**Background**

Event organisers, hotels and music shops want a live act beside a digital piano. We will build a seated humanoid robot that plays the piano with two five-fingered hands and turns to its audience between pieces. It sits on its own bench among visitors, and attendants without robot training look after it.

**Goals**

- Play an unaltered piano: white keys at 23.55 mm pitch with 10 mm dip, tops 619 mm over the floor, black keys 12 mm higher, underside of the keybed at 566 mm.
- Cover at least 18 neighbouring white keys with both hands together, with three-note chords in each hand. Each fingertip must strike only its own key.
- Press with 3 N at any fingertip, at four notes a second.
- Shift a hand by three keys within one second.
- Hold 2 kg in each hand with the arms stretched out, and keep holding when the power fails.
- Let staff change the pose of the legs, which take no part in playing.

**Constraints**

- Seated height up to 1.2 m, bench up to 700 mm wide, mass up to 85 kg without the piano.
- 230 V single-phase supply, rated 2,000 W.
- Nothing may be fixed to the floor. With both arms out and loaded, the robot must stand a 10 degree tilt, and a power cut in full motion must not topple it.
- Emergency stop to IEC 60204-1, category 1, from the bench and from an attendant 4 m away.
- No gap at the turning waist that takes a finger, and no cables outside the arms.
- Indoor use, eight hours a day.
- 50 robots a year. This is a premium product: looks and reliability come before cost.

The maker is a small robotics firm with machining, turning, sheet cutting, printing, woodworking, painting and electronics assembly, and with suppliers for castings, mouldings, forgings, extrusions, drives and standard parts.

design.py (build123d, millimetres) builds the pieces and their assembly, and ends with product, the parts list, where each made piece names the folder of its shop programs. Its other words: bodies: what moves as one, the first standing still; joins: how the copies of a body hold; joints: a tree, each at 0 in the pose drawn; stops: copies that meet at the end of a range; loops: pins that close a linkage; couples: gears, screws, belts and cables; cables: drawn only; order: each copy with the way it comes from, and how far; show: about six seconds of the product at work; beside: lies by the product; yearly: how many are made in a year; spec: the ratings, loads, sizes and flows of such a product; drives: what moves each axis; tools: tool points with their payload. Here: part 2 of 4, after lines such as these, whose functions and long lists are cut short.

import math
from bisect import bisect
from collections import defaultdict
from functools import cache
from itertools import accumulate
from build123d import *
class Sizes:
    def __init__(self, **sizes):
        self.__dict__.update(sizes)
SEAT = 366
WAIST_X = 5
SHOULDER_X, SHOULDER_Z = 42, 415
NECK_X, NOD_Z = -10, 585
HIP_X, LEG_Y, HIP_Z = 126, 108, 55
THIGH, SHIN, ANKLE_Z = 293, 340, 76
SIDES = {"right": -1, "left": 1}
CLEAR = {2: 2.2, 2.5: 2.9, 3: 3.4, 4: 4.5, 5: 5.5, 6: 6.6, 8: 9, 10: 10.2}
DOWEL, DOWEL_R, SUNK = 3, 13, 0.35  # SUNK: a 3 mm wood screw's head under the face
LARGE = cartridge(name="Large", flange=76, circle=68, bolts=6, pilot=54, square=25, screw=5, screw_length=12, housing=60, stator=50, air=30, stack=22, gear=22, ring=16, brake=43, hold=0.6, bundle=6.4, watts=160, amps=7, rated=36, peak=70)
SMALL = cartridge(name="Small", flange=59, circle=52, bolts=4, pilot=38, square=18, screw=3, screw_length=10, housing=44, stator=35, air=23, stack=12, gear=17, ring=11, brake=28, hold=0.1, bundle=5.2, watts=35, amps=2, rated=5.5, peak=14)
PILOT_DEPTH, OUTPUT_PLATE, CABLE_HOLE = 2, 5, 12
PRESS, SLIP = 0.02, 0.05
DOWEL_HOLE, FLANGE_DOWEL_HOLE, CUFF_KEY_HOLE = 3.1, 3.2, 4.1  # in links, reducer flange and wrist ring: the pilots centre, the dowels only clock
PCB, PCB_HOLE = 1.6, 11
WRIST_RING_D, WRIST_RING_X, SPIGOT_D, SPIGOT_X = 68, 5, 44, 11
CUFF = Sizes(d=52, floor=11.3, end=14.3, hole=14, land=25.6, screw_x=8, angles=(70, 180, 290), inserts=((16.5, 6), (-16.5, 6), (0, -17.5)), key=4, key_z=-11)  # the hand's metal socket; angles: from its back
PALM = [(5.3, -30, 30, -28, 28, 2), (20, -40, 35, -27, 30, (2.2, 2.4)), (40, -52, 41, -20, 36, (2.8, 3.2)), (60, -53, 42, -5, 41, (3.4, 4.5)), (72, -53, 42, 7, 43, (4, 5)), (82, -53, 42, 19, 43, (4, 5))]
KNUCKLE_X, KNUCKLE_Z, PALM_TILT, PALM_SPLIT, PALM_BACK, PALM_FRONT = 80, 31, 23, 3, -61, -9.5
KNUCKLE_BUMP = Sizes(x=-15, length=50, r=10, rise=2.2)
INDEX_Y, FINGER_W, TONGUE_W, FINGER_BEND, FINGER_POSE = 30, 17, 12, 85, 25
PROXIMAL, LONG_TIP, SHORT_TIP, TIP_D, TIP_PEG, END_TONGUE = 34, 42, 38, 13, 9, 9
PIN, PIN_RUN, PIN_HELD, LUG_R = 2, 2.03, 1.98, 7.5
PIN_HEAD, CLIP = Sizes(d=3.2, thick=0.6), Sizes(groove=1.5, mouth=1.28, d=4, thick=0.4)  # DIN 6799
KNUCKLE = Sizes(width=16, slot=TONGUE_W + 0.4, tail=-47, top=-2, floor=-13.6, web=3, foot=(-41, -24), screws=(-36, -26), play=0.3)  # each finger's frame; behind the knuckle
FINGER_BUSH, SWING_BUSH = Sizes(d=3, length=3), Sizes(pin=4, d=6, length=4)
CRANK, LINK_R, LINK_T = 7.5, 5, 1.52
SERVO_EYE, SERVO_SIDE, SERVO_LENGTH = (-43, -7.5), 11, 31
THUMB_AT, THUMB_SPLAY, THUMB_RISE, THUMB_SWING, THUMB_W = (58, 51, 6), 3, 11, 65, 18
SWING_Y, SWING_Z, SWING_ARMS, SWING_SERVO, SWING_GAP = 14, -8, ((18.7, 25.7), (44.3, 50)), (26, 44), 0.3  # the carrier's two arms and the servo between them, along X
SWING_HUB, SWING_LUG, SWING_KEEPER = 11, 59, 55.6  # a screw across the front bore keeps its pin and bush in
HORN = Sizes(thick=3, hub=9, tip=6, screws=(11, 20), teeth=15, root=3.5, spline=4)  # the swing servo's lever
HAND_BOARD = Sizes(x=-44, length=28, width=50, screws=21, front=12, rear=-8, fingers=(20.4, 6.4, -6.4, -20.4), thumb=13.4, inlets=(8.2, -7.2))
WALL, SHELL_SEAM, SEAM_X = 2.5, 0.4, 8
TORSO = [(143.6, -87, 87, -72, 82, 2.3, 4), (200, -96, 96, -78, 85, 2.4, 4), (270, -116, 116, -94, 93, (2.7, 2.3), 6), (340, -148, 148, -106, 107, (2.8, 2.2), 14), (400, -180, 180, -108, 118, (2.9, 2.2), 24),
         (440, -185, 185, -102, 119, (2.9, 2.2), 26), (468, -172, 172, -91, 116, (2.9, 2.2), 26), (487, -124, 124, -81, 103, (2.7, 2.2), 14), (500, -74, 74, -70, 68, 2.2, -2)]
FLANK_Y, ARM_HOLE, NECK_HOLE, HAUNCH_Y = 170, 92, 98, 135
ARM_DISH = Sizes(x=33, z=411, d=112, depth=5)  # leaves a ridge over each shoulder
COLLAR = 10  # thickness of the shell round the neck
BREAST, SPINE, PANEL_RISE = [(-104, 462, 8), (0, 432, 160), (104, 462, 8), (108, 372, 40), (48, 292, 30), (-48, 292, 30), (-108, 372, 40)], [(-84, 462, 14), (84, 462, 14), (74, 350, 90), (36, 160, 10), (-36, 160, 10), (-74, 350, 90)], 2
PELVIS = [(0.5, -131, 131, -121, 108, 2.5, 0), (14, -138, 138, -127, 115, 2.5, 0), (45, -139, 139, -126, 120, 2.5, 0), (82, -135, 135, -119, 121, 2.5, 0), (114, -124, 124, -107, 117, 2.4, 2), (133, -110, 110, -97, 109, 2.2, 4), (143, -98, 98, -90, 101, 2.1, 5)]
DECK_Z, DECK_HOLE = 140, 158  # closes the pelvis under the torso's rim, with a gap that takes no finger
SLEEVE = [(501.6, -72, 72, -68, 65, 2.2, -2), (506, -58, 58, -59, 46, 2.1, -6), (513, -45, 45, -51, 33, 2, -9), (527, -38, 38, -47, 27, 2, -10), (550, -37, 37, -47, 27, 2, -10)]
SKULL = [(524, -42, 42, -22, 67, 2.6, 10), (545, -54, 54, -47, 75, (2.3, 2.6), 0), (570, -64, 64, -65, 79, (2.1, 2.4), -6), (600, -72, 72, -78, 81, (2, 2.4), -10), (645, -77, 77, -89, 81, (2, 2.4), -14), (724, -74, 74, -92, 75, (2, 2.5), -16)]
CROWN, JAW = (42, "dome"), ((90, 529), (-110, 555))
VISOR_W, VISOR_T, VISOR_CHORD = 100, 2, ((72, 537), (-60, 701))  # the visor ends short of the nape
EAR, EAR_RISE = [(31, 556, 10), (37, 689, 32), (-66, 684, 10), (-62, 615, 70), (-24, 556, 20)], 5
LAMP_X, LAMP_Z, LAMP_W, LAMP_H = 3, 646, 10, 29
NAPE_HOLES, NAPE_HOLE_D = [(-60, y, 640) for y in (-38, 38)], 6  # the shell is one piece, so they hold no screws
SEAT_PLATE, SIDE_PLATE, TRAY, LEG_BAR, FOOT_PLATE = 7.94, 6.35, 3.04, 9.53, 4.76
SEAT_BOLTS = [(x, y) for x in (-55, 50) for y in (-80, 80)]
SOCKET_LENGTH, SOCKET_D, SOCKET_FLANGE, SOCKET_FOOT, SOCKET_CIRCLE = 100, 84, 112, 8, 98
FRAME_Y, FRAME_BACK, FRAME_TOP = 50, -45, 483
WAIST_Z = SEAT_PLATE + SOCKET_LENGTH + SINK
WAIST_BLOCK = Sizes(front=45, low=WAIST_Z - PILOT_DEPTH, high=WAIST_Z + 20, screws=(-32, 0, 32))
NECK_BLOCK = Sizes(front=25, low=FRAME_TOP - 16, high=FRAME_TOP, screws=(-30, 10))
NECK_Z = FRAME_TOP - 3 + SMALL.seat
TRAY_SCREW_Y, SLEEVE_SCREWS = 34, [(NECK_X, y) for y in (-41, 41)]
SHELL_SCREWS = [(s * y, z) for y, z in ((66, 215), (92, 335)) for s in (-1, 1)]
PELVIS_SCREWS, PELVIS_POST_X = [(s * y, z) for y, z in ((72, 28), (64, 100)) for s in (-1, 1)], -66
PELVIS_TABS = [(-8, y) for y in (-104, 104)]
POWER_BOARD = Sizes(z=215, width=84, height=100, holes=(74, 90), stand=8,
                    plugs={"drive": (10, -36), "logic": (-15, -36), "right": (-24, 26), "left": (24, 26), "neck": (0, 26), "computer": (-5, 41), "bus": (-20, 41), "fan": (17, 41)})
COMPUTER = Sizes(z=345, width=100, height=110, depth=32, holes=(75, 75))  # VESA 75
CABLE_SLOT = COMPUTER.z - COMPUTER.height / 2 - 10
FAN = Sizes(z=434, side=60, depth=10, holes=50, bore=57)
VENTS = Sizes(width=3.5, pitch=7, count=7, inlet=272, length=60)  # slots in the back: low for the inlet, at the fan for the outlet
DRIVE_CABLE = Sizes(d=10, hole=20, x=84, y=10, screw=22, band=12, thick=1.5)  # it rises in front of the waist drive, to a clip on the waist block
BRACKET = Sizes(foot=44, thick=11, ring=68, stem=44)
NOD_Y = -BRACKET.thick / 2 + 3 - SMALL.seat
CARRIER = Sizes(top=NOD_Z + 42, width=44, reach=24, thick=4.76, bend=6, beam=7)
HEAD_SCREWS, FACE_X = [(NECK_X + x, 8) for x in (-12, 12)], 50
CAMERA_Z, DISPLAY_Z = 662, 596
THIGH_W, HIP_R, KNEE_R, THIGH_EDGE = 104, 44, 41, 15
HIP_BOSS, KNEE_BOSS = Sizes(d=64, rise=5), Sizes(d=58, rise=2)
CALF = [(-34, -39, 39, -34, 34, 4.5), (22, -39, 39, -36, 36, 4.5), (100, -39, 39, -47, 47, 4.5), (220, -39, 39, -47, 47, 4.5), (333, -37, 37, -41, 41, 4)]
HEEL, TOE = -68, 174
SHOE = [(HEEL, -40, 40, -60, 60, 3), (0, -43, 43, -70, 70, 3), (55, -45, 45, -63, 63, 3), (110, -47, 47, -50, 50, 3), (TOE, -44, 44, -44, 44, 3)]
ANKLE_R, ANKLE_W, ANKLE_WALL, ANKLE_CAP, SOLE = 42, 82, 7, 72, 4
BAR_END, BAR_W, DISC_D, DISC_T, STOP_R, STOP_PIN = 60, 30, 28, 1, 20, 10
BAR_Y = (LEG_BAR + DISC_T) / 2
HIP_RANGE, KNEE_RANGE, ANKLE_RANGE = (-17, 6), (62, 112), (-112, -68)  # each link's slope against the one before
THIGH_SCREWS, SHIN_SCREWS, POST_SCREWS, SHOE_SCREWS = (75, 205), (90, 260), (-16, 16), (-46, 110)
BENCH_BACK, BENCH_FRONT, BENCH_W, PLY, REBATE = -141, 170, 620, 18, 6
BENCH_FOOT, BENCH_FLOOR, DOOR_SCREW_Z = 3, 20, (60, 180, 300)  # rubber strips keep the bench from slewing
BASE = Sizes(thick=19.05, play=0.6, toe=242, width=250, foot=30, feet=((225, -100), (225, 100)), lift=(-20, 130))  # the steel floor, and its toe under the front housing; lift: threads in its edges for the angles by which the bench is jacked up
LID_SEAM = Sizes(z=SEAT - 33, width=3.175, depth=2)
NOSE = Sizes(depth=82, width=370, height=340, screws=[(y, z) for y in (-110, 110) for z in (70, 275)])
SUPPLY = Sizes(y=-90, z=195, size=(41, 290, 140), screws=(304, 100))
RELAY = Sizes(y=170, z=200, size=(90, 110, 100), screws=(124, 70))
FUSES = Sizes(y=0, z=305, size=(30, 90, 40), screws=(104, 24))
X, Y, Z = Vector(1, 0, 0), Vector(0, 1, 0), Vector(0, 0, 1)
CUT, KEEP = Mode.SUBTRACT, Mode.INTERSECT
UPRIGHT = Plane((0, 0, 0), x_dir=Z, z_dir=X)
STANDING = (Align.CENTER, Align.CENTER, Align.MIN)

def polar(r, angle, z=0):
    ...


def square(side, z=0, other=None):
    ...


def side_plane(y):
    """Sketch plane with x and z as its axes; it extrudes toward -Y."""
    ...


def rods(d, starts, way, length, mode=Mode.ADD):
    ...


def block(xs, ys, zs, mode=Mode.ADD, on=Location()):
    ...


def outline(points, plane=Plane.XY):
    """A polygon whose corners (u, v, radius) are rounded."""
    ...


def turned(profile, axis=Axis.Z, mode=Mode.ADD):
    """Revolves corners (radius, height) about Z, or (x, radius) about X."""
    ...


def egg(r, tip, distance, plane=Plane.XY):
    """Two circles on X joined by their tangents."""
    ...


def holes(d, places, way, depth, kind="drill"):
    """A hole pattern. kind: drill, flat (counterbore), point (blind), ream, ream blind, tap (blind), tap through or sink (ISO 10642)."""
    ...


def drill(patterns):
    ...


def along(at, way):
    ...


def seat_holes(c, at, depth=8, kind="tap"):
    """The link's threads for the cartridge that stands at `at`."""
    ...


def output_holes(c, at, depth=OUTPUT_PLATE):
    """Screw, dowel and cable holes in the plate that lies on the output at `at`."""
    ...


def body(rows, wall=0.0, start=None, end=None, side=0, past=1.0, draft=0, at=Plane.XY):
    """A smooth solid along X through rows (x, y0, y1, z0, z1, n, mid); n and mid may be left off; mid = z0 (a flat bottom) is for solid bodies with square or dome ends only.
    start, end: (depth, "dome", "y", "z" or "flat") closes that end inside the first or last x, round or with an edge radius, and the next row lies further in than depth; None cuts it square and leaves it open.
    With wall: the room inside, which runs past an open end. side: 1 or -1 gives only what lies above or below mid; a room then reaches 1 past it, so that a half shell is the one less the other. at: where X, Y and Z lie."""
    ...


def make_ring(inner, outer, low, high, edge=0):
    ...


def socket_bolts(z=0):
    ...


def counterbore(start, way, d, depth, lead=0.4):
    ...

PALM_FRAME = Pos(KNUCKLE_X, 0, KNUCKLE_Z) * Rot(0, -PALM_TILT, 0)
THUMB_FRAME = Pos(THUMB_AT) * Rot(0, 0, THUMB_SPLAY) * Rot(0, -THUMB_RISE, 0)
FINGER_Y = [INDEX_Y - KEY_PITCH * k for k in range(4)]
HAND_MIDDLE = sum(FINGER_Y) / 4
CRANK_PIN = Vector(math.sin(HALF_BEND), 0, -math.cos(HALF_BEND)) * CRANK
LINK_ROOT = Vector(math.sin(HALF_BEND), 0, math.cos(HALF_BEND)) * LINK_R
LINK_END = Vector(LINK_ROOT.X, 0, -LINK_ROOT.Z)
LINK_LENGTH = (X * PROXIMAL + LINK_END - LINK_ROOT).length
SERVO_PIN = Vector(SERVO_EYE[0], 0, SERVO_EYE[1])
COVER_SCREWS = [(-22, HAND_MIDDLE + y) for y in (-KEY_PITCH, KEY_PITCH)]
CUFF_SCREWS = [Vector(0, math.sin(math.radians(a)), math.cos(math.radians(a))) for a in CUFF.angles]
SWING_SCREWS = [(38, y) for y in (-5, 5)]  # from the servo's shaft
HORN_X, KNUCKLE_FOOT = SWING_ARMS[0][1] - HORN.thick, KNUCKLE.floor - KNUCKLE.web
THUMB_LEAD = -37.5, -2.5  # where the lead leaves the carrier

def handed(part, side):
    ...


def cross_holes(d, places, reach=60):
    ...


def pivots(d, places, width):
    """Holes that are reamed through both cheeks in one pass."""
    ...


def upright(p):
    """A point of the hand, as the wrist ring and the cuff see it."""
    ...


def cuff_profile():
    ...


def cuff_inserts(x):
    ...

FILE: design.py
def cuff_holes():
    floor = CUFF.end - CUFF.floor
    return [holes(3, map(upright, cuff_inserts(CUFF.floor)), Z, floor, "sink"), holes(CUFF.key - PRESS, [upright((CUFF.floor, 0, CUFF.key_z))], Z, floor, "ream")]


def cuff_screw_holes(way):
    """A spot face and the hole in it."""
    start = upright(way * CUFF.d / 2 + X * CUFF.screw_x)
    return [holes(7, [start], -upright(way), CUFF.d / 2 - CUFF.land, "flat"), holes(CLEAR[3], [start], -upright(way), (CUFF.d - SPIGOT_D) / 2 + 0.2)]


def make_cuff():
    """Screwed and pinned to the palm, it goes over the wrist ring's spigot: the three screws that hold the hand clamp metal on metal."""
    with BuildPart() as part:
        turned(cuff_profile())
        drill(cuff_holes() + [h for way in CUFF_SCREWS for h in cuff_screw_holes(way)])
    return part.part


@cache
def palm_body(wall=0):
    return body(PALM, wall)


def cover_zone(gap):
    with BuildPart() as zone:
        block((PALM_BACK + gap, PALM_FRONT - gap), (-60, 60), (PALM_SPLIT, 50), on=PALM_FRAME)
    return zone.part


def thumb_room():
    """The notch in which the thumb's carrier lies and swings, and a slot for each of its arms."""
    inner = lambda x: THUMB_AT[1] - THUMB_W / 2 - 1.5 + (x - THUMB_AT[0]) * math.tan(math.radians(THUMB_SPLAY))
    swing = lambda points: revolve(outline(points, Plane.XY.offset(SWING_Z)), Axis((0, SWING_Y, SWING_Z), -X), 125)
    with BuildPart() as room:
        swing([(7, inner(7)), (70, inner(70)), (70, 80), (7, 80)])
        extrude(outline([(7, inner(7)), (90, inner(90)), (90, 80), (7, 80)], Plane.XY.offset(SWING_Z)), amount=26)
        for (first, last), top in zip(SWING_ARMS, (9, 6.5)):
            first, last = first - SWING_GAP, last + SWING_GAP
            swing([(first, SWING_Y + 3), (last, SWING_Y + 3), (last, 60), (first, 60)])
            rods(SWING_HUB + 2, [(first, SWING_Y, SWING_Z)], X, last - first)
            block((first, last), (SWING_Y, 60), (SWING_Z - SWING_HUB / 2 - 1, SWING_Z + top))
    return room.part


def swing_bushes():
    """Where each begins along X."""
    return SWING_ARMS[0][0] - SWING_GAP - SWING_BUSH.length, SWING_ARMS[1][1] + SWING_GAP


def in_palm(points):
    return [(PALM_FRAME * Pos(p)).position for p in points]


def knuckle_outline():
    k, (rear, front) = KNUCKLE, KNUCKLE.foot
    return [(k.tail, k.top, 3), (k.tail, -12, 2), (rear, KNUCKLE_FOOT, 1), (front, KNUCKLE_FOOT, 1), (-7, -LUG_R, 6), (LUG_R, -LUG_R, LUG_R - 0.5), (LUG_R, LUG_R, LUG_R - 0.5), (-6, LUG_R, 3), (-10.5, k.top, 4)]


def knuckle_holes():
    return [pivots(PIN_HELD, [Vector(), LINK_ROOT, SERVO_PIN], KNUCKLE.width), holes(2, [(x, 0, KNUCKLE.floor) for x in KNUCKLE.screws], -Z, KNUCKLE.web, "tap through")]


def make_knuckle_frame():
    with BuildPart() as part:
        extrude(outline(knuckle_outline(), Plane.XZ), amount=KNUCKLE.width / 2, both=True)
        block((KNUCKLE.tail, LUG_R), (-KNUCKLE.slot / 2, KNUCKLE.slot / 2), (KNUCKLE.floor, LUG_R), CUT)
        drill(knuckle_holes())
    return part.part


def flipped(patterns, side):
    flip = lambda p: Vector(p.X, -SIDES[side] * p.Y, p.Z)
    return [holes(h.d, map(flip, h.places), flip(h.way), h.depth, h.kind) for h in patterns]


def palm_holes(side="right"):
    """The seats of both swing bushes in one line, and the dowel's hole."""
    return flipped([holes(SWING_BUSH.d - PRESS, [(CUFF.end, SWING_Y, SWING_Z)], X, SWING_LUG + 6 - CUFF.end, "ream"), holes(CUFF.key - PRESS, [(CUFF.end, 0, CUFF.key_z)], X, 9, "ream blind")], side)


def keeper_seat():
    return Vector(SWING_KEEPER, SWING_Y, SWING_Z - SWING_HUB / 2)


@cache
def right_palm():
    up, lug_from, k = along(PALM_FRAME, Z), swing_bushes()[1], KNUCKLE
    screws = lambda depth: [(x, SWING_Y + y, SWING_Z - depth) for x, y in SWING_SCREWS]
    frame_screws = lambda depth: in_palm([(x, y, KNUCKLE_FOOT - depth) for y in FINGER_Y for x in k.screws])
    pocket = [(k.tail - k.play, 10), (k.tail - k.play, -12.3), (k.foot[0] - k.play, KNUCKLE_FOOT), (k.foot[1] + 2 * k.play, KNUCKLE_FOOT), (-7, -LUG_R - k.play), (-7, 10)]
    with BuildPart() as part:
        add(palm_body())
        add(cover_zone(0), mode=CUT)
        block((PALM_FRONT, 40), (-60, 60), (-50, 50), CUT, PALM_FRAME)
        rods(SWING_HUB + 1, [(lug_from - 1, SWING_Y, SWING_Z)], X, SWING_LUG + 1 - lug_from)  # front bearing of the thumb
        for y in FINGER_Y:  # pockets for frame and servo
            extrude(PALM_FRAME * outline(pocket, side_plane(y)), amount=k.width / 2 + k.play, both=True, mode=CUT)
            block((k.foot[0], PALM_FRONT + 1), (y - SERVO_SIDE / 2 - 0.3, y + SERVO_SIDE / 2 + 0.3), (k.floor, 10), CUT, PALM_FRAME)
        rods(CLEAR[2], frame_screws(0), -up, 3, CUT)
        rods(4.2, frame_screws(3), -up, 20, CUT)
        rods(2.4, in_palm([(x, y, PALM_SPLIT) for x, y in COVER_SCREWS]), -up, 4, CUT)
        rods(4.8, in_palm([(x, y, PALM_SPLIT - 4) for x, y in COVER_SCREWS]), -up, 40, CUT)
        rods(CUFF.d + 0.5, [Vector()], X, CUFF.end, CUT)
        rods(4, cuff_inserts(CUFF.end), X, 7, CUT)
        for way in CUFF_SCREWS:  # notches for the screws' heads
            with BuildSketch(Plane(way * SPIGOT_D / 2 + X * WRIST_RING_X, x_dir=X, z_dir=way)):
                SlotCenterToCenter(2 * (CUFF.screw_x - WRIST_RING_X), 6.6)
            extrude(amount=20, mode=CUT)
        rods(CUFF.hole, [X * CUFF.end], X, 4, CUT)
        block((CUFF.end, 25), (-12, 2), (-5, 22), CUT)  # cable well
        block((SWING_SERVO[0] - 0.5, SWING_SERVO[1] + 0.5), (SWING_Y - 10, 60), (SWING_Z - 5, SWING_Z + 5.2), CUT)
        block((20, 30), (0, 8), (SWING_Z + 5, 22), CUT)  # way for the thumb's leads
        block((20, 25), (0, SWING_Y + 1), (SWING_Z + 5, SWING_Z + 9), CUT)
        add(thumb_room(), mode=CUT)
        drill(palm_holes())
        rods(4.8, [keeper_seat()], -Z, 3, CUT)
        rods(1.7, [keeper_seat()], Z, 14, CUT)
        rods(5.6, in_palm(hand_board_screws(PALM_SPLIT + 2)), -up, 8)
        rods(1.7, in_palm(hand_board_screws(PALM_SPLIT + 2)), -up, 7, CUT)
        rods(CLEAR[2], screws(5), -Z, 3, CUT)
        rods(4.4, screws(8), -Z, 20, CUT)
    return part.part


def hand_board_screws(z, y=HAND_MIDDLE):
    return [Vector(HAND_BOARD.x + dx, y, z) for dx in (-HAND_BOARD.screws / 2, HAND_BOARD.screws / 2)]


def make_palm(side):
    return handed(right_palm(), side)


@cache
def right_hand_cover():
    up, ahead, bump = along(PALM_FRAME, Z), Vector(1, 0, 0.25), KNUCKLE_BUMP
    crests = [palm_body().find_intersection_points(Axis(p, up))[-1][0] for p in in_palm([(bump.x, y, 0) for y in FINGER_Y])]
    with BuildPart() as room:
        add(palm_body(1.8))
        block((PALM_FRONT - 1.8, 40), (-60, 60), (-50, 50), CUT, PALM_FRAME)
        rods(6, in_palm([(x, y, 0) for x, y in COVER_SCREWS]), up, 30, CUT)
    with BuildPart() as part:
        add(palm_body())
        for crest in crests:
            with BuildSketch(Plane(crest + up * (bump.rise - bump.r), x_dir=ahead, z_dir=Y)):
                Ellipse(bump.length / 2, bump.r)
                split(bisect_by=Plane.XZ)
            revolve(axis=Axis(crest + up * (bump.rise - bump.r), ahead))
        add(cover_zone(0.3), mode=KEEP)
        add(room.part, mode=CUT)
        rods(1.7, in_palm([(x, y, PALM_SPLIT) for x, y in COVER_SCREWS]), up, 6.5, CUT)
    return part.part


def make_hand_cover(side):
    return handed(right_hand_cover(), side)


def in_thumb(points):
    return [(THUMB_FRAME * Pos(p)).position for p in points]


def carrier_pivots(side="right"):
    """The thumb's three fixed pins, and the two that it swings on."""
    pins, (rear, front) = pivots(PIN_HELD, [Vector(), LINK_ROOT, SERVO_PIN], THUMB_W), SWING_ARMS
    return flipped([holes(pins.d, in_thumb(pins.places), along(THUMB_FRAME, pins.way), pins.depth, pins.kind), holes(SWING_BUSH.pin - PRESS, [(rear[0], SWING_Y, SWING_Z)], X, front[1] - rear[0], "ream")], side)


def horn_screws(x):
    return [Vector(x, SWING_Y + r, SWING_Z) for r in HORN.screws]


@cache
def right_thumb_carrier():
    """It hangs on a pin at each end; the servo's horn is screwed to its rear arm and only turns it."""
    half, low, rear = THUMB_W / 2, SERVO_EYE[1] - 8.5, SWING_ARMS[0]
    rows = [(-50, -half + 0.5, half - 0.5, low + 0.5, 1.5, 4.5), (-30, -half, half, low, 3.5, 4.5), (PALM_FRONT, -half, half, low, 7, 4.5)]
    with BuildPart() as carrier:
        add(body(rows, start=(3, "flat")))
        for y in (half - 0.2, -TONGUE_W / 2 - 0.2):
            extrude(outline([(PALM_FRONT - 5, -LUG_R), (LUG_R, -LUG_R, LUG_R - 0.5), (LUG_R, LUG_R, LUG_R - 0.5), (PALM_FRONT + 2, LUG_R), (PALM_FRONT - 5, 2)], side_plane(y)), amount=half - 0.4 - TONGUE_W / 2)
    with BuildPart() as part:
        add(THUMB_FRAME * carrier.part)
        for (first, last), top in zip(SWING_ARMS, (3, 5)):
            rods(SWING_HUB, [(first, SWING_Y, SWING_Z)], X, last - first)
            block((first, last), (SWING_Y, THUMB_AT[1] - half + 1.5), (SWING_Z - 4.5, SWING_Z + top))
        block((SERVO_EYE[0] - 4, PALM_FRONT + 0.01), (-SERVO_SIDE / 2 - 0.3, SERVO_SIDE / 2 + 0.3), (SERVO_EYE[1] - 6.1, SERVO_EYE[1] + 7.3), CUT, THUMB_FRAME)
        rods(3, in_thumb([(THUMB_LEAD[0], 0, THUMB_LEAD[1])]), along(THUMB_FRAME, -Y), 10, CUT)
        rods(CLIP.d + 0.6, in_thumb([SERVO_PIN - Y * half]), along(THUMB_FRAME, -Y), 1.6, CUT)  # room for the clip
        block((HORN_X, rear[1]), (0, SWING_Y + HORN.screws[-1] + HORN.tip / 2 + 1), (SWING_Z - SWING_HUB, SWING_Z + SWING_HUB), CUT)
        rods(CLEAR[2], horn_screws(rear[0]), X, HORN_X - rear[0], CUT)
        rods(4.2, horn_screws(rear[0]), X, 2, CUT)
        drill(carrier_pivots())
    return part.part


def make_thumb_carrier(side):
    return handed(right_thumb_carrier(), side)


def make_swing_servo():
    """About its shaft, which lies along X."""
    with BuildPart() as part:
        block(SWING_SERVO, (-10, 10), (-5, 5))
        rods(4.05, [(SWING_SERVO[0], 0, 0)], X, 5, CUT)
        rods(2, [(x, y, -5) for x, y in SWING_SCREWS], Z, 6, CUT)
    return part.part


def spline():
    """The serration of the swing servo's shaft, across X."""
    return outline([tuple(polar((HORN.spline, HORN.root)[k % 2] / 2, 180 * k / HORN.teeth))[:2] for k in range(2 * HORN.teeth)], Plane.YZ.offset(HORN_X))


def make_swing_servo_shaft():
    with BuildPart() as part:
        rods(HORN.spline, [X * (HORN_X + HORN.thick)], X, 5)
        extrude(spline(), amount=HORN.thick)
    return part.part


def make_swing_horn():
    """About the servo's shaft; the lever lies along Y."""
    with BuildPart() as part:
        extrude(egg(HORN.hub / 2, HORN.tip / 2, HORN.screws[-1], Plane.YZ.offset(HORN_X)), amount=HORN.thick)
        extrude(spline(), amount=HORN.thick, mode=CUT)
        rods(2, [(HORN_X, r, 0) for r in HORN.screws], X, HORN.thick, CUT)
    return part.part


def finger_base_holes():
    return [pivots(FINGER_BUSH.d - PRESS, [Vector()], TONGUE_W), pivots(PIN_HELD, [CRANK_PIN], TONGUE_W), pivots(PIN_HELD, [X * PROXIMAL], KNUCKLE.width + 0.1)]


def finger_end_holes():
    return [pivots(FINGER_BUSH.d - PRESS, [Vector()], END_TONGUE), pivots(PIN_HELD, [LINK_END], END_TONGUE)]


def make_finger_base():
    rows = [(LUG_R + 0.7, -FINGER_W / 2, FINGER_W / 2, -7.5, 8, 3), (18, -FINGER_W / 2, FINGER_W / 2, -7.5, 7.8, 3), (PROXIMAL + 7, -KNUCKLE.width / 2, KNUCKLE.width / 2, -7, 7, 3.4)]
    with BuildPart() as part:
        add(body(rows, end=(7, "y")))
        extrude(outline([(10, 5.5), (5.6, 5.5), (5.2, 1.2), (0, 0), (0, -3.6), (2.8, -8.6, 2), (8, -8.6, 1), (10, -5)], side_plane(TONGUE_W / 2)), amount=TONGUE_W)
        rods(7.2, [Y * -TONGUE_W / 2], Y, TONGUE_W)
        block((-5, PROXIMAL), (-1.8, 1.8), (-10, 4.8), CUT)
        block((-5, 7.5), (-1.8, 1.8), (0, 10), CUT)
        block((PROXIMAL - 8.2, 50), (-END_TONGUE / 2 - 0.2, END_TONGUE / 2 + 0.2), (-10, 10), CUT)
        drill(finger_base_holes())
    return part.part


def make_finger_end(length):
    end = length - TIP_D
    rows = [(7.4, -8, 8, -6.8, 7, 3), ((7.4 + end) / 2, -7.6, 7.6, -6.8, 7, 2.6), (end, -TIP_D / 2, TIP_D / 2, -TIP_D / 2, TIP_D / 2, 2)]
    with BuildPart() as part:
        add(body(rows))
        extrude(outline([(-6.3, -6.3, 6), (9, -6.3), (9, 6.3), (-6.3, 6.3, 6)], side_plane(END_TONGUE / 2)), amount=END_TONGUE)
        rods(TIP_PEG, [X * end], X, 6)
        block((-8, 6.5), (-1, 1), (-10, 0.6), CUT)
        drill(finger_end_holes())
    return part.part


def make_fingertip():
    r = TIP_D / 2
    with BuildPart() as part:
        turned([(TIP_PEG / 2 + SLIP, 0), (r, 0), (r - 0.2, TIP_D, r - 0.8), (0, TIP_D), (0, 6), (TIP_PEG / 2 + SLIP / 2, 6)])
    return part.part


def finger_link_holes():
    return [holes(PIN_RUN, [(0, 0, LINK_T), (LINK_LENGTH, 0, LINK_T)], -Z, LINK_T, "ream")]


def make_finger_link():
    with BuildPart() as part:
        with BuildSketch():
            with Locations((LINK_LENGTH / 2, 0)):
                Rectangle(LINK_LENGTH, 2.6)
            with Locations((0, 0), (LINK_LENGTH, 0)):
                Circle(2.3)
        extrude(amount=LINK_T)
        drill(finger_link_holes())
    return part.part


def make_finger_servo():
    half = SERVO_SIDE / 2
    with BuildPart() as part:
        block((-3, SERVO_LENGTH), (-half, half), (-half, half))
        chamfer(part.edges().filter_by(Axis.X), 1)
        rods(3.05, [X * 10], X, SERVO_LENGTH, CUT)
        cross_holes(PIN_RUN, [Vector()])
    return part.part


def make_finger_servo_rod():
    with BuildPart() as part:
        rods(3, [X * -24], X, 22.4)
        rods(4.8, [Y * -1.6], Y, 3.2)
        cross_holes(PIN_RUN, [Vector()])
    return part.part


def make_hand_board():
    with BuildPart() as part:
        with BuildSketch():
            RectangleRounded(HAND_BOARD.length, HAND_BOARD.width, 2)
            with Locations(*[(p.X - HAND_BOARD.x, p.Y) for p in hand_board_screws(0, 0)]):
                Circle(1.2, mode=CUT)
        extrude(amount=PCB)
    return part.part


def make_pivot_pin(width):
    """About the middle of what it spans: the head on +Z, the clip's groove on -Z."""
    r, head, groove, top = PIN / 2, PIN_HEAD.d / 2, CLIP.groove / 2, width / 2 + SLIP
    low = -top - CLIP.thick - SLIP
    with BuildPart() as part:
        turned([(0, low - 1), (r - 0.2, low - 1), (r, low - 0.8), (r, low), (groove, low), (groove, -top), (r, -top), (r, top), (head, top), (head, top + PIN_HEAD.thick - 0.2), (head - 0.2, top + PIN_HEAD.thick), (0, top + PIN_HEAD.thick)])
    return part.part


def make_clip():
    """DIN 6799, open toward +X."""
    with BuildPart() as part:
        with BuildSketch():
            Circle(CLIP.d / 2)
            Circle(CLIP.groove / 2, mode=CUT)
            Rectangle(CLIP.d, CLIP.mouth, align=(Align.MIN, Align.CENTER), mode=CUT)
        extrude(amount=CLIP.thick)
    return part.part


# ================================================================ frame
def seat_plate_outline():
    half = [(-92, 55, 10), (-45, 112, 10), (70, 112), (80, 126, 4), (156, 126, 6), (156, 90, 6), (82, 90, 10), (70, 50, 10)]
    return [*half, *((p[0], -p[1], *p[2:]) for p in reversed(half))]


def hip_post_screws():
    return [(HIP_X + x, s * LEG_Y - BAR_Y, 0) for s in SIDES.values() for x in POST_SCREWS]


def seat_plate_holes():
    top = lambda points: [(p[0], p[1], SEAT_PLATE) for p in points]
    return [holes(8, top(SEAT_BOLTS), -Z, SEAT_PLATE, "tap through"), holes(6, top([tuple(p + X * WAIST_X) for p in socket_bolts()]), -Z, SEAT_PLATE, "tap through"),
            holes(4, top(PELVIS_TABS), -Z, SEAT_PLATE, "tap through"), holes(5, hip_post_screws(), Z, SEAT_PLATE, "sink")]


def make_seat_plate(drilled=True):
    with BuildPart() as part:
        extrude(outline(seat_plate_outline()), amount=SEAT_PLATE)
        rods(60, [X * WAIST_X], Z, SEAT_PLATE, CUT)
        drill(seat_plate_holes() if drilled else [])
    return part.part


WAIST_OUTPUT = Pos(WAIST_X, 0, 0) * Plane((0, 0, WAIST_Z), x_dir=X, z_dir=-Z).location
NECK_OUTPUT = Plane((NECK_X, 0, NECK_Z), x_dir=X, z_dir=-Z).location
NOD_OUTPUT = Plane((NECK_X, NOD_Y, NOD_Z), x_dir=Z, z_dir=Y).location


def middle(b):
    return (b.low + b.high) / 2


def block_screws(b):
    return [(x, middle(b)) for x in b.screws]


def block_holes(b):
    return [*(holes(5, [(x, s * FRAME_Y, z) for x, z in block_screws(b)], Y * -s, 9, "tap") for s in (-1, 1)), holes(4, [(FRAME_BACK, s * TRAY_SCREW_Y, middle(b)) for s in (-1, 1)], X, 9, "tap")]


def waist_block_holes():
    return [*output_holes(LARGE, WAIST_OUTPUT), *block_holes(WAIST_BLOCK), holes(4, [(WAIST_BLOCK.front, DRIVE_CABLE.screw, middle(WAIST_BLOCK))], -X, 10, "tap")]


def waist_block_seats():
    b = WAIST_BLOCK
    return [(Vector(WAIST_X, 0, b.low), Z, LARGE.pilot + 0.02, PILOT_DEPTH), (Vector(WAIST_X, 0, b.high), -Z, 66, b.high - WAIST_Z - OUTPUT_PLATE)]


def make_waist_block():
    b = WAIST_BLOCK
    with BuildPart() as part:
        block((FRAME_BACK, b.front), (-FRAME_Y, FRAME_Y), (b.low, b.high))
        for seat in waist_block_seats():
            counterbore(*seat)
        drill(waist_block_holes())
    return part.part


def make_cable_clip():
    """About the cable, which runs along Z."""
    c, r = DRIVE_CABLE, DRIVE_CABLE.d / 2
    with BuildPart() as part:
        rods(c.d + 2 * c.thick, [Z * -c.band / 2], Z, c.band)
        block((-r - c.thick, -r), (0, c.screw - c.y + 5), (-c.band / 2, c.band / 2))
        rods(c.d, [Z * -c.band], Z, 2 * c.band, CUT)
        rods(CLEAR[4], [Y * (c.screw - c.y)], -X, c.d, CUT)
    return part.part


def neck_block_holes():
    b = NECK_BLOCK
    return [seat_holes(SMALL, NECK_OUTPUT, 7), holes(CLEAR[3], [(x, y, b.high) for x, y in SLEEVE_SCREWS], -Z, b.high - b.low), *block_holes(b)]


def neck_block_seats():
    b = NECK_BLOCK
    return [(Vector(NECK_X, 0, b.high), -Z, SMALL.flange + 0.02, 3), (Vector(NECK_X, 0, b.high - 3), -Z, SMALL.housing + 2, b.high - 3 - b.low)]


def make_neck_block():
    b = NECK_BLOCK
    with BuildPart() as part:
        block((FRAME_BACK, b.front), (-FRAME_Y, FRAME_Y), (b.low, b.high))
        for seat in neck_block_seats():
            counterbore(*seat)
        drill(neck_block_holes())
    return part.part


def side_plate_holes():
    return [holes(6, [p + Vector(SHOULDER_X, SHOULDER_Z) for p in socket_bolts(SIDE_PLATE)], -Z, SIDE_PLATE, "tap through")]


def make_side_plate(drilled=True):
    """In the flat: x forward, y up."""
    low = WAIST_BLOCK.low
    with BuildPart() as part:
        with BuildSketch():
            add(outline([(FRAME_BACK, low, 2), (WAIST_BLOCK.front, low, 2), (WAIST_BLOCK.front, 280, 80), (92, 365, 20), (92, 462, 10), (60, FRAME_TOP, 10), (FRAME_BACK, FRAME_TOP, 2)]))
            add(outline([(-27, 155, 10), (27, 155, 10), (27, 235, 10), (-27, 235, 10)]), mode=CUT)
            add(outline([(-27, 252, 10), (27, 252, 10), (27, 290), (52, 345, 10), (-27, 345, 10)]), mode=CUT)
            with Locations((SHOULDER_X, SHOULDER_Z)):
                Circle(30, mode=CUT)
            with Locations(*block_screws(WAIST_BLOCK), *block_screws(NECK_BLOCK)):
                Circle(CLEAR[5] / 2, mode=CUT)
        extrude(amount=SIDE_PLATE)
        drill(side_plate_holes() if drilled else [])
    return part.part


def pattern(unit, holes_):
    return [(p.X, unit.z + p.Y) for p in square(holes_[0], 0, holes_[1])]


def fan_screws():
    return pattern(FAN, (FAN.holes, FAN.holes))[::2]


def back_plate_holes():
    return [holes(3, [(y, z, TRAY) for y, z in pattern(POWER_BOARD, POWER_BOARD.holes) + fan_screws()], -Z, TRAY, "tap through")]


def make_back_plate(drilled=True):
    """In the flat: x across, y up."""
    edge, half = FRAME_Y + SIDE_PLATE, []
    for y, z in SHELL_SCREWS[1::2]:
        half += [(edge, z - 14, 3), (y + 7, z - 8, 4), (y + 7, z + 8, 4), (edge, z + 14, 3)]
    half = [(edge, WAIST_BLOCK.low, 2), *half, (edge, FRAME_TOP, 2)]
    with BuildPart() as part:
        with BuildSketch():
            add(outline([*half, *((-p[0], *p[1:]) for p in reversed(half))]))
            with Locations(*SHELL_SCREWS, *pattern(COMPUTER, COMPUTER.holes), *((s * TRAY_SCREW_Y, middle(b)) for s in (-1, 1) for b in (WAIST_BLOCK, NECK_BLOCK))):
                Circle(CLEAR[4] / 2, mode=CUT)
            with Locations((0, FAN.z)):
                Circle(FAN.bore / 2, mode=CUT)
            with Locations((0, CABLE_SLOT)):
                SlotOverall(50, 14, mode=CUT)
        extrude(amount=TRAY)
        drill(back_plate_holes() if drilled else [])
    return part.part


def make_power_board():
    with BuildPart() as part:
        with BuildSketch():
            RectangleRounded(POWER_BOARD.width, POWER_BOARD.height, 3)
            with GridLocations(*POWER_BOARD.holes, 2, 2):
                Circle(1.6, mode=CUT)
        extrude(amount=PCB)
    return part.part


def make_computer():
    with BuildPart() as part:
        Box(COMPUTER.width, COMPUTER.height, COMPUTER.depth, align=STANDING)
        fillet(part.edges().filter_by(Axis.Z), 8)
        for x in range(-36, 37, 8):
            block((x - 2, x + 2), (-45, 45), (COMPUTER.depth - 6, COMPUTER.depth), CUT)
        rods(4, square(COMPUTER.holes[0]), Z, 8, CUT)
    return part.part


def make_fan():
    with BuildPart() as part:
        with BuildSketch():
            RectangleRounded(FAN.side, FAN.side, 3)
            Circle(FAN.bore / 2, mode=CUT)
            Circle(13)
            with PolarLocations(21, 4):
                Rectangle(18, 2)
            with GridLocations(FAN.holes, FAN.holes, 2, 2):
                Circle(CLEAR[3] / 2, mode=CUT)
        extrude(amount=FAN.depth)
    return part.part


def bracket_outline():
    """The upright plate, seen from the side."""
    r, stem, foot = BRACKET.ring / 2, BRACKET.stem / 2, NECK_Z + OUTPUT_PLATE
    return [(NECK_X - stem, foot), (NECK_X + stem, foot), (NECK_X + stem, NOD_Z - r - 2, 8), (NECK_X + r, NOD_Z - stem, 20), (NECK_X + r, NOD_Z + r, r - 2), (NECK_X - r, NOD_Z + r, r - 2), (NECK_X - r, NOD_Z - stem, 20), (NECK_X - stem, NOD_Z - r - 2, 8)]


BRACKET_WINDOW = 16, 28  # width, and height over the foot


def bracket_window():
    half, foot = BRACKET_WINDOW[0] / 2, NECK_Z + OUTPUT_PLATE
    return [(NECK_X - half, foot, 3.5), (NECK_X + half, foot, 3.5), (NECK_X + half, foot + BRACKET_WINDOW[1], 3.5), (NECK_X - half, foot + BRACKET_WINDOW[1], 3.5)]


def bracket_holes():
    screws, _, cable = output_holes(SMALL, NECK_OUTPUT)
    return [screws, holes(DOWEL_HOLE, [(NECK_X + DOWEL_R, 0, NECK_Z)], Z, 6, "ream blind"), holes(CABLE_HOLE, cable.places, Z, OUTPUT_PLATE + 1), seat_holes(SMALL, NOD_OUTPUT, 8, "tap through")]


def bracket_seats():
    half = BRACKET.thick / 2
    return [(Vector(NECK_X, -half, NOD_Z), Y, SMALL.flange + 0.02, 3), (Vector(NECK_X, 3 - half, NOD_Z), Y, SMALL.housing + 2, BRACKET.thick - 3), (Vector(NECK_X, 0, NECK_Z - PILOT_DEPTH), Z, SMALL.pilot + 0.02, PILOT_DEPTH)]


def make_neck_bracket():
    half = BRACKET.foot / 2
    with BuildPart() as part:
        block((NECK_X - half, NECK_X + half), (-half, half), (NECK_Z - PILOT_DEPTH, NECK_Z + OUTPUT_PLATE))
        extrude(outline(bracket_outline(), Plane.XZ), amount=BRACKET.thick / 2, both=True)
        extrude(outline(bracket_window(), Plane.XZ), amount=BRACKET.thick / 2, both=True, mode=CUT)
        for seat in bracket_seats():
            counterbore(*seat)
        drill(bracket_holes())
    return part.part


def carrier_holes():
    screws, dowel, cable = output_holes(SMALL, NOD_OUTPUT, CARRIER.thick)
    return [screws, dowel, cable, holes(4, [(x, y, CARRIER.top) for x, y in HEAD_SCREWS], -Z, CARRIER.thick, "tap through")]


def make_head_carrier():
    top, low, back, inner, t = CARRIER.top, NOD_Z - 20, NOD_Y - CARRIER.thick, CARRIER.bend, CARRIER.thick
    with BuildPart() as part:
        extrude(outline([(back, low), (NOD_Y, low), (NOD_Y, top - t, inner), (CARRIER.reach, top - t), (CARRIER.reach, top), (back, top, inner + t)], Plane.YZ.offset(NECK_X)), amount=CARRIER.width / 2, both=True)
        fillet(part.edges().filter_by(Axis.Y).group_by(Axis.Z)[0], 8)
        drill(carrier_holes())
    return part.part


# ================================================================ shells
FAR = 900


def arm_dishes(extra):
    for s in (-1, 1):
        rods(ARM_DISH.d + 2 * extra, [(ARM_DISH.x, s * (FLANK_Y - ARM_DISH.depth - extra), ARM_DISH.z)], Y * s, 30, CUT)

@cache
def torso_shell():
    with BuildPart() as panels:
        extrude(outline(BREAST, Plane.YZ.offset(40)), amount=100)
        extrude(outline(SPINE, Plane.YZ.offset(-30)), amount=-110)
        add(body(TORSO, -PANEL_RISE, at=UPRIGHT), mode=KEEP)
    with BuildPart() as room:
        add(body(TORSO, WALL, at=UPRIGHT))
        block((-FAR, FAR), (WALL - FLANK_Y, FLANK_Y - WALL), (0, TORSO[-1][0] - COLLAR), KEEP)
        arm_dishes(WALL)
        rods(NECK_HOLE, [(NECK_X, 0, FRAME_TOP)], Z, 20)
        rods(13, [(SEAM_X, y, z) for y, z in SHELL_SCREWS], X, 150, CUT)
        rods(14, [(FRAME_BACK - TRAY, y, z) for y, z in SHELL_SCREWS], -X, 100, CUT)
    with BuildPart() as shell:
        add(body(TORSO, at=UPRIGHT))
        add(panels.part)
        block((-FAR, FAR), (-FLANK_Y, FLANK_Y), (0, FAR), KEEP)
        arm_dishes(0)
        add(room.part, mode=CUT)
        rods(ARM_HOLE, [(SHOULDER_X, 120, SHOULDER_Z)], Y, 60, CUT)
        rods(ARM_HOLE, [(SHOULDER_X, -120, SHOULDER_Z)], -Y, 60, CUT)
    return shell.part


def before_seam(gap=0, shoulders=False):
    """What lies in front of the seam. At the shoulders it steps forward, so that both halves come off past the arms."""
    half = SOCKET_D / 2 + 0.8 - gap
    with BuildPart() as zone:
        block((SEAM_X - gap, FAR), (-FAR, FAR), (-FAR, FAR))
        for s in (-1, 1) * shoulders:
            block((-FAR, SHOULDER_X), (s * 125, s * FAR), (SHOULDER_Z - half, SHOULDER_Z + half), CUT)
    return zone.part


def front_half(shell, screws, post_x, shoulders=False):
    """With posts that reach back to post_x and take M4 inserts."""
    with BuildPart() as part:
        add(shell)
        add(before_seam(0, shoulders), mode=KEEP)
        rods(12, [(post_x, y, z) for y, z in screws], X, SEAM_X + 1 - post_x)
        insert_holes([(post_x, y, z) for y, z in screws], X)
    return part.part


def insert_holes(places, way):
    rods(5, places, way, 8, CUT)
    rods(4.4, places, way, 13, CUT)


def screw_wells(places, way):
    """places: where the floor, 4 thick, bears."""
    rods(CLEAR[4], places, way, 4, CUT)
    rods(8.5, [Vector(p) + way * 4 for p in places], way, 110, CUT)


def back_half(shell, screws, well_x, shoulders=False):
    with BuildPart() as part:
        add(shell)
        add(before_seam(SHELL_SEAM, shoulders), mode=CUT)
        screw_wells([(well_x, y, z) for y, z in screws], -X)
    return part.part


def make_chest():
    return front_half(torso_shell(), SHELL_SCREWS, FRAME_BACK, shoulders=True)


def make_back():
    """A duct leads the fan's air to the upper slots; it comes in by the lower ones, behind the computer's fins, and at the waist."""
    plate = FRAME_BACK - TRAY - 0.5
    with BuildPart() as duct:
        rods(FAN.bore + 6, [(plate, 0, FAN.z)], -X, 80)
        rods(FAN.bore + 2, [(plate, 0, FAN.z)], -X, 80, CUT)
        add(body(TORSO, at=UPRIGHT), mode=KEEP)
    with BuildPart() as part:
        add(back_half(torso_shell(), SHELL_SCREWS, FRAME_BACK - TRAY, shoulders=True))
        add(duct.part)
        with BuildSketch(Plane.YZ.offset(plate)):
            for k in range(VENTS.count):
                rise = VENTS.pitch * (k - (VENTS.count - 1) / 2)
                for z, length in ((FAN.z, 2 * math.sqrt((FAN.bore / 2) ** 2 - rise**2)), (VENTS.inlet, VENTS.length)):
                    with Locations((0, z + rise)):
                        SlotOverall(length, VENTS.width)
        extrude(amount=-80, mode=CUT)
    return part.part


def hip_hollows(extra, mode):
    r, inner = HIP_R + 3.5 + extra, LEG_Y - THIGH_W / 2 - HIP_BOSS.rise - 1.5 - extra
    for s in (-1, 1):
        extrude(outline([(HIP_X - r, HIP_Z - r, r - 1), (200, HIP_Z - r), (200, HIP_Z + r), (HIP_X - r, HIP_Z + r, r - 1)], side_plane(s * inner)), amount=-s * 120, mode=mode)


@cache
def pelvis_shell():
    with BuildPart() as room:
        add(body(PELVIS, WALL, at=UPRIGHT))
        block((-FAR, FAR), (WALL - HAUNCH_Y, HAUNCH_Y - WALL), (-10, FAR), KEEP)
        hip_hollows(WALL, CUT)
        add(Pos(X * WAIST_X) * make_ring(DECK_HOLE, FAR, DECK_Z - WALL, DECK_Z), mode=CUT)
        rods(13, [(SEAM_X, y, z) for y, z in PELVIS_SCREWS], X, 150, CUT)
        rods(14, [(PELVIS_POST_X, y, z) for y, z in PELVIS_SCREWS], -X, 100, CUT)
        for _, y in PELVIS_TABS:
            block((SEAM_X, 26), (math.copysign(abs(y) - 7, y), 2 * y), (SEAT_PLATE, SEAT_PLATE + 5), CUT)
    with BuildPart() as shell:
        add(body(PELVIS, at=UPRIGHT))
        block((-FAR, FAR), (-HAUNCH_Y, HAUNCH_Y), (-10, FAR), KEEP)
        hip_hollows(0, CUT)
        add(room.part, mode=CUT)
        for s in (-1, 1):  # over the arms of the seat plate
            block((32, 200), (s * 45, s * 140), (0, SEAT_PLATE + 1), CUT)
    return shell.part


def make_pelvis_front():
    with BuildPart() as part:
        add(front_half(pelvis_shell(), PELVIS_SCREWS, PELVIS_POST_X))
        for x, y in PELVIS_TABS:
            block((x - 7, SEAM_X + 1), (y - 7, y + 7), (SEAT_PLATE, SEAT_PLATE + 5))
        rods(CLEAR[4], [(x, y, 0) for x, y in PELVIS_TABS], Z, 20, CUT)
    return part.part


def make_pelvis_back():
    return back_half(pelvis_shell(), PELVIS_SCREWS, PELVIS_POST_X)


def make_neck_sleeve():
    with BuildPart() as room:
        add(body(SLEEVE, WALL, past=3, at=UPRIGHT))
        rods(NECK_HOLE, [(NECK_X, 0, FRAME_TOP)], Z, 90, KEEP)
        rods(8, [(x, y, FRAME_TOP) for x, y in SLEEVE_SCREWS], Z, 40, CUT)
    with BuildPart() as part:
        add(body(SLEEVE, at=UPRIGHT))
        extrude(part.faces().sort_by(Axis.Z)[0], amount=SLEEVE[0][0] - TORSO[-1][0] - SHELL_SEAM, dir=-Z)
        add(room.part, mode=CUT)
        rods(7.6, [(x, y, FRAME_TOP) for x, y in SLEEVE_SCREWS], Z, SLEEVE[0][0] + 1 - FRAME_TOP)
        rods(2.3, [(x, y, FRAME_TOP) for x, y in SLEEVE_SCREWS], Z, 12, CUT)
    return part.part


@cache
def skull(wall=0):
    return body(SKULL, wall, end=CROWN, at=UPRIGHT)


def visor_plane():
    """On the chord from chin to nape; z points out through the visor."""
    chin, nape = (Vector(x, 0, z) for x, z in VISOR_CHORD)
    return Plane((chin + nape) / 2, x_dir=chin - nape, z_dir=(chin - nape).cross(Y))


def visor_zone(width, start=0):
    with BuildPart() as zone:
        block((-200, 200), (-width / 2, width / 2), (start, 200), on=visor_plane().location)
    return zone.part


def jaw(rise):
    (x0, z0), (x1, z1) = JAW
    extrude(outline([(x0, z0 + rise), (x1, z1 + rise), (x1, 480), (x0, 480)], Plane.XZ), amount=100, both=True, mode=CUT)


def face_screws():
    return [(y, z) for z, reach in ((CAMERA_Z, 15), (DISPLAY_Z, 23)) for y in (-reach, reach)]


def make_head_shell():
    with BuildPart() as ears:
        for s in (-1, 1):
            extrude(outline(EAR, side_plane(s * 30)), amount=-s * 70)
        add(skull(-EAR_RISE), mode=KEEP)
    with BuildPart() as ledge:
        add(visor_zone(VISOR_W + 10, -5))
        add(skull(5), mode=CUT)
    with BuildPart() as room:
        add(skull(WALL))
        jaw(WALL)
        add(ledge.part, mode=CUT)
        add(visor_zone(VISOR_W - 14, 6))
        block((NECK_X - 20, NECK_X + 20), (-100, 100), (CARRIER.top, CARRIER.top + CARRIER.beam), CUT)  # beam on the carrier
        block((FACE_X - 5, FACE_X), (-100, 100), (DISPLAY_Z - 30, CAMERA_Z + 14), CUT)  # wall for camera and display
    with BuildPart() as rebate:
        add(visor_zone(VISOR_W + 0.4, -0.2))
        add(skull(VISOR_T + 0.15), mode=CUT)
    with BuildPart() as part:
        add(skull())
        add(ears.part)
        jaw(0)
        add(room.part, mode=CUT)
        add(rebate.part, mode=CUT)
        extrude(outline([(-70, -43, 38), (58, -43, 40), (58, 43, 40), (-70, 43, 38)], Plane.XY.offset(500)), amount=70, mode=CUT)
        for s in (-1, 1):
            with BuildSketch(side_plane(s * 64)):
                with Locations((LAMP_X, LAMP_Z)):
                    SlotOverall(LAMP_H + 0.3, LAMP_W + 0.3, rotation=90)
            extrude(amount=-s * 30, mode=CUT)
        rods(CLEAR[4], [(x, y, CARRIER.top) for x, y in HEAD_SCREWS], Z, CARRIER.beam, CUT)
        rods(1.7, [(FACE_X, y, z) for y, z in face_screws()], -X, 5, CUT)
        rods(16, [(FACE_X, 0, CAMERA_Z - 24)], -X, 5, CUT)  # way for the leads
        rods(NAPE_HOLE_D, NAPE_HOLES, -X, 40, CUT)
    return part.part


def make_visor():
    """Lies on its chord, as it is formed."""
    with BuildPart() as part:
        add(visor_plane().location.inverse() * skull())
        add(visor_plane().location.inverse() * skull(VISOR_T), mode=CUT)
        block((-200, 200), (-VISOR_W / 2, VISOR_W / 2), (0, 200), KEEP)
    return part.part


def make_ear_lamp():
    with BuildPart() as part:
        with BuildSketch():
            SlotOverall(LAMP_H, LAMP_W)
        extrude(amount=-9)
        fillet(part.edges().group_by(Axis.Z)[-1], 1)
    return part.part


def make_face_unit(width, height, depth, screws, lens=0):
    """Camera or display on its mounting strip; x is across."""
    with BuildPart() as part:
        Box(width, height, depth, align=STANDING)
        Box(2 * screws + 6, 7, 2, align=STANDING)
        rods(2.4, [X * screws, X * -screws], Z, 2, CUT)
        if lens:
            rods(lens, [Z * depth], Z, 8)
    return part.part


# ================================================================ legs; bars lie flat, x along the link and y up
def stop_slot(centre, first, last):
    """Arc slot whose ends the stop pin meets at the two angles."""
    short = math.degrees(0.1 / STOP_R)
    a, m, b = (Vector(centre) + polar(STOP_R, t) for t in (min(first, last) + short, (first + last) / 2, max(first, last) - short))
    SlotArc(Edge.make_three_point_arc(a, m, b), STOP_PIN + 0.2, mode=CUT)


def bar_outline(length):
    with Locations((length / 2, 0)):
        Rectangle(length, BAR_W)
    with Locations((0, 0), (length, 0)):
        Circle(BAR_END / 2)
        Circle(CLEAR[10] / 2, mode=CUT)


HIP_PIN, KNEE_PIN, ANKLE_PIN = 90, 90, 180  # where each stop pin stands in its bar, in degrees


def bar_holes(pins, screws):
    return [holes(STOP_PIN - 0.03, [p + Z * LEG_BAR for p in pins], -Z, LEG_BAR, "ream"), holes(CLEAR[4], [(x, BAR_W / 2, LEG_BAR / 2) for x in screws], -Y, BAR_W)]


def thigh_bar_holes():
    return bar_holes([polar(STOP_R, HIP_PIN)], THIGH_SCREWS)


def shin_bar_holes():
    return bar_holes([polar(STOP_R, KNEE_PIN), X * SHIN + polar(STOP_R, ANKLE_PIN)], SHIN_SCREWS)


def make_thigh_bar(drilled=True):
    with BuildPart() as part:
        with BuildSketch():
            bar_outline(THIGH)
            stop_slot((THIGH, 0), *(KNEE_PIN - a for a in KNEE_RANGE))
        extrude(amount=LEG_BAR)
        drill(thigh_bar_holes() if drilled else [])
    return part.part


def make_shin_bar(drilled=True):
    with BuildPart() as part:
        with BuildSketch():
            bar_outline(SHIN)
        extrude(amount=LEG_BAR)
        drill(shin_bar_holes() if drilled else [])
    return part.part


HIP_POST = Sizes(height=HIP_Z - SEAT_PLATE, slot=[HIP_PIN - a for a in HIP_RANGE])
ANKLE_POST = Sizes(height=ANKLE_Z - SOLE - FOOT_PLATE, slot=[ANKLE_PIN + a for a in ANKLE_RANGE])


def post_holes(post):
    return [holes(5, [(x, -post.height, LEG_BAR / 2) for x in POST_SCREWS], Y, 14, "tap")]


def make_post(post, drilled=True):
    with BuildPart() as part:
        with BuildSketch():
            Circle(BAR_END / 2)
            Rectangle(BAR_END - 10, post.height, align=(Align.CENTER, Align.MAX))
            Circle(CLEAR[10] / 2, mode=CUT)
            stop_slot((0, 0), *post.slot)
        extrude(amount=LEG_BAR)
        drill(post_holes(post) if drilled else [])
    return part.part


def thigh_body(inset):
    with BuildPart() as hip:
        rods(2 * (HIP_R + 1 - inset), [Y * (inset - THIGH_W / 2 - 2)], Y, THIGH_W + 4 - 2 * inset)
        fillet(hip.edges().filter_by(GeomType.CIRCLE), 9 - inset)
    with BuildPart() as part:
        extrude(egg(HIP_R - inset, KNEE_R - inset, THIGH, Plane.XZ), amount=THIGH_W / 2 - inset, both=True)
        fillet(part.faces().filter_by(Axis.Y).edges(), THIGH_EDGE - inset)
        add(hip.part)
        for x, boss in ((0, HIP_BOSS), (THIGH, KNEE_BOSS)):
            with BuildPart(mode=Mode.PRIVATE) as round_boss:
                rods(boss.d - 2 * inset, [(x, inset - THIGH_W / 2 - boss.rise, 0)], Y, THIGH_W + 2 * (boss.rise - inset))
                fillet(round_boss.edges().filter_by(GeomType.CIRCLE), boss.rise + 2 - inset)
            add(round_boss.part)
    return part.part


def clamp_posts(xs, y, side):
    """Taken from a cover's room, these leave posts that bear on the bar's edge."""
    rods(13, [(x, y, side * BAR_W / 2) for x in xs], Z * side, 50, CUT)


def clamp_holes(xs, y, side):
    (insert_holes if side > 0 else screw_wells)([(x, y, side * BAR_W / 2) for x in xs], Z * side)


def make_thigh_cover(side):
    """side: 1 the upper half, -1 the lower."""
    with BuildPart() as room:
        add(thigh_body(WALL))
        clamp_posts(THIGH_SCREWS, BAR_Y, side)
    with BuildPart() as part:
        add(thigh_body(0))
        add(room.part, mode=CUT)
        block((-FAR, FAR), (-FAR, FAR), (side * SHELL_SEAM / 2, side * FAR), KEEP)
        clamp_holes(THIGH_SCREWS, BAR_Y, side)
        extrude(outline([(THIGH - 70, -40.5, 10), (THIGH + 60, -40.5), (THIGH + 60, 40.5), (THIGH - 70, 40.5, 10)], Plane.XY.offset(5)), amount=-60, mode=CUT)
        block((-60, 52), (-2 * BAR_Y - 0.5, 0.5), (0, -60), CUT)
    return part.part


def make_shin_cover(side):
    """side: 1 the front half, -1 the back."""
    ends = dict(start=(34, "y"))
    with BuildPart() as room:
        add(body(CALF, WALL, **ends))
        clamp_posts(SHIN_SCREWS, -BAR_Y, side)
    with BuildPart() as part:
        add(body(CALF, **ends))
        add(room.part, mode=CUT)
        block((-FAR, FAR), (-FAR, FAR), (side * 0.6, side * FAR), KEEP)
        clamp_holes(SHIN_SCREWS, -BAR_Y, side)
        cross_holes(2 * ANKLE_R + 3, [X * SHIN])
        block((-60, 48), (-0.5, 2 * BAR_Y + 0.5), (0, -60), CUT)
    return part.part


def make_shoe():
    """About the ankle axis."""
    base, ends = Pos(0, 0, SOLE - ANKLE_Z), dict(start=(42, "dome"), end=(50, "dome"))
    screws = [(x, 0, -ANKLE_POST.height) for x in SHOE_SCREWS]
    with BuildPart() as barrel:
        rods(2 * ANKLE_R, [Y * -ANKLE_W / 2], Y, ANKLE_W)
        fillet(barrel.edges().filter_by(GeomType.CIRCLE), 3)
    with BuildPart() as room:
        add(base * body(SHOE, WALL, **ends))
        rods(2 * (ANKLE_R - WALL), [Y * (ANKLE_WALL - ANKLE_W / 2)], Y, ANKLE_W - 2 * ANKLE_WALL)
        rods(9, screws, Z, 70, CUT)
    with BuildPart() as part:
        add(base * body(SHOE, **ends))
        add(barrel.part)
        add(room.part, mode=CUT)
        block((-FAR, FAR), (-FAR, FAR), (SOLE + 0.6 - ANKLE_Z, FAR), KEEP)
        cross_holes(ANKLE_CAP - 6, [Vector()])
        for s in (-1, 1):
            rods(ANKLE_CAP + 1, [Y * s * ANKLE_W / 2], Y * s, 10, CUT)
        block((-BAR_END / 2 - 2, BAR_END / 2 + 2), (-2 * BAR_Y - 0.5, 0.5), (0, 60), CUT)
        rods(2.3, screws, Z, 11, CUT)
    return part.part


def make_ankle_cap():
    """Four barbed tongues catch behind the shoe's wall; it comes off for the hinge's nut."""
    r, hole, catch, tongue = ANKLE_CAP / 2, ANKLE_CAP / 2 - 3, -ANKLE_WALL, 3.5
    plug, inner = hole - 0.2, hole - 1.7
    with BuildPart() as part:
        turned([(0, 0.5), (inner, 0.5), (inner, catch - 3), (plug - 0.3, catch - 3), (hole + 0.5, catch - 1), (hole + 0.5, catch - 0.6), (plug, catch + 0.1), (plug, 0), (r, 0), (r, 3, 2.5), (0, 3)])
        for k in range(4):
            block((tongue, r), (tongue, r), (-2.5, 2 * catch), CUT, Rot(0, 0, 90 * k))
            for s in (-1, 1):
                block((s * tongue, s * (tongue + 1)), (inner - 2, r), (0, catch), CUT, Rot(0, 0, 90 * k))
    return part.part


def foot_plate_holes():
    return [holes(5, [(x, BAR_Y, 0) for x in POST_SCREWS], Z, FOOT_PLATE, "sink"), holes(3, [(x, 0, 0) for x in SHOE_SCREWS], Z, FOOT_PLATE, "sink")]


def tread(inset):
    half = [(HEEL + inset, 40 - inset, 38 - inset), (TOE - inset, 48 - inset, 45 - inset)]
    return [*half, *((x, -y, r) for x, y, r in reversed(half))]


def make_foot_plate(drilled=True):
    with BuildPart() as part:
        extrude(outline(tread(8)), amount=FOOT_PLATE)
        drill(foot_plate_holes() if drilled else [])
    return part.part


def make_sole():
    with BuildPart() as part:
        extrude(outline(tread(0)), amount=SOLE)
    return part.part


# ================================================================ bench; heights over the floor
INSET, PILOT, INLET_SCREWS = 3, 2.2, (-22, 22)  # the top overhangs the box; holes for 3 mm screws
BOX_BACK, BOX_FRONT, BOX_Y = BENCH_BACK + INSET, BENCH_FRONT - INSET, BENCH_W / 2 - INSET
UNDER_TOP, INSIDE_Y, FLOOR_GROOVE = SEAT - PLY, BOX_Y - PLY, BENCH_FLOOR + BASE.thick + BASE.play


def bench_top_holes():
    return [holes(CLEAR[8], [(x, y, UNDER_TOP) for x, y in SEAT_BOLTS], Z, PLY), holes(20, [(WAIST_X, 0, UNDER_TOP)], Z, PLY), holes(DRIVE_CABLE.hole, [(DRIVE_CABLE.x, 0, UNDER_TOP)], Z, PLY)]


def make_bench_top():
    with BuildPart() as part:
        block((BENCH_BACK, BENCH_FRONT), (-BENCH_W / 2, BENCH_W / 2), (UNDER_TOP, SEAT))
        for s in (-1, 1):
            block((BENCH_BACK, BENCH_FRONT), (s * INSIDE_Y, s * BENCH_W), (UNDER_TOP, UNDER_TOP + REBATE), CUT)
        block((BOX_FRONT - PLY, BENCH_FRONT), (-BENCH_W, BENCH_W), (UNDER_TOP, UNDER_TOP + REBATE), CUT)
        drill(bench_top_holes())
    return part.part


def bench_end_holes(s):
    return [holes(PILOT, [Vector(p) + X * PLY for p in door_screws() if p[1] * s > 0], X, 19), holes(CLEAR[8], [(x, s * BOX_Y, BENCH_FLOOR + BASE.thick / 2) for x in BASE.lift], Y * -s, PLY)]


def lid_seam(xs, ys):
    block(xs, ys, (LID_SEAM.z - LID_SEAM.width / 2, LID_SEAM.z + LID_SEAM.width / 2), CUT)


def make_bench_end(s):
    with BuildPart() as part:
        block((BOX_BACK + PLY, BOX_FRONT), (s * INSIDE_Y, s * BOX_Y), (BENCH_FOOT, UNDER_TOP + REBATE))
        block((BOX_FRONT - PLY, BOX_FRONT), (s * INSIDE_Y, s * (INSIDE_Y + REBATE)), (0, SEAT), CUT)
        block((BOX_BACK, BOX_FRONT), (s * INSIDE_Y, s * (INSIDE_Y + REBATE)), (BENCH_FLOOR, FLOOR_GROOVE), CUT)
        lid_seam((BOX_BACK, BOX_FRONT), (s * BOX_Y, s * (BOX_Y - LID_SEAM.depth)))
        drill(bench_end_holes(s))
    return part.part


def bench_front_holes():
    pilots = [(BOX_FRONT - PLY, unit.y + p.X, unit.z + p.Y) for unit in (SUPPLY, RELAY, FUSES) for p in square(unit.screws[0], 0, unit.screws[1])]
    return [holes(4.5, [(BOX_FRONT - PLY, y, z) for y, z in NOSE.screws], X, PLY), holes(PILOT, pilots, X, 15)]


def toe_window():
    """In the front panel: y and z."""
    half = BASE.width / 2 + 4
    return [(-half, -10), (half, -10), (half, FLOOR_GROOVE + 2, 4.2), (-half, FLOOR_GROOVE + 2, 4.2)]
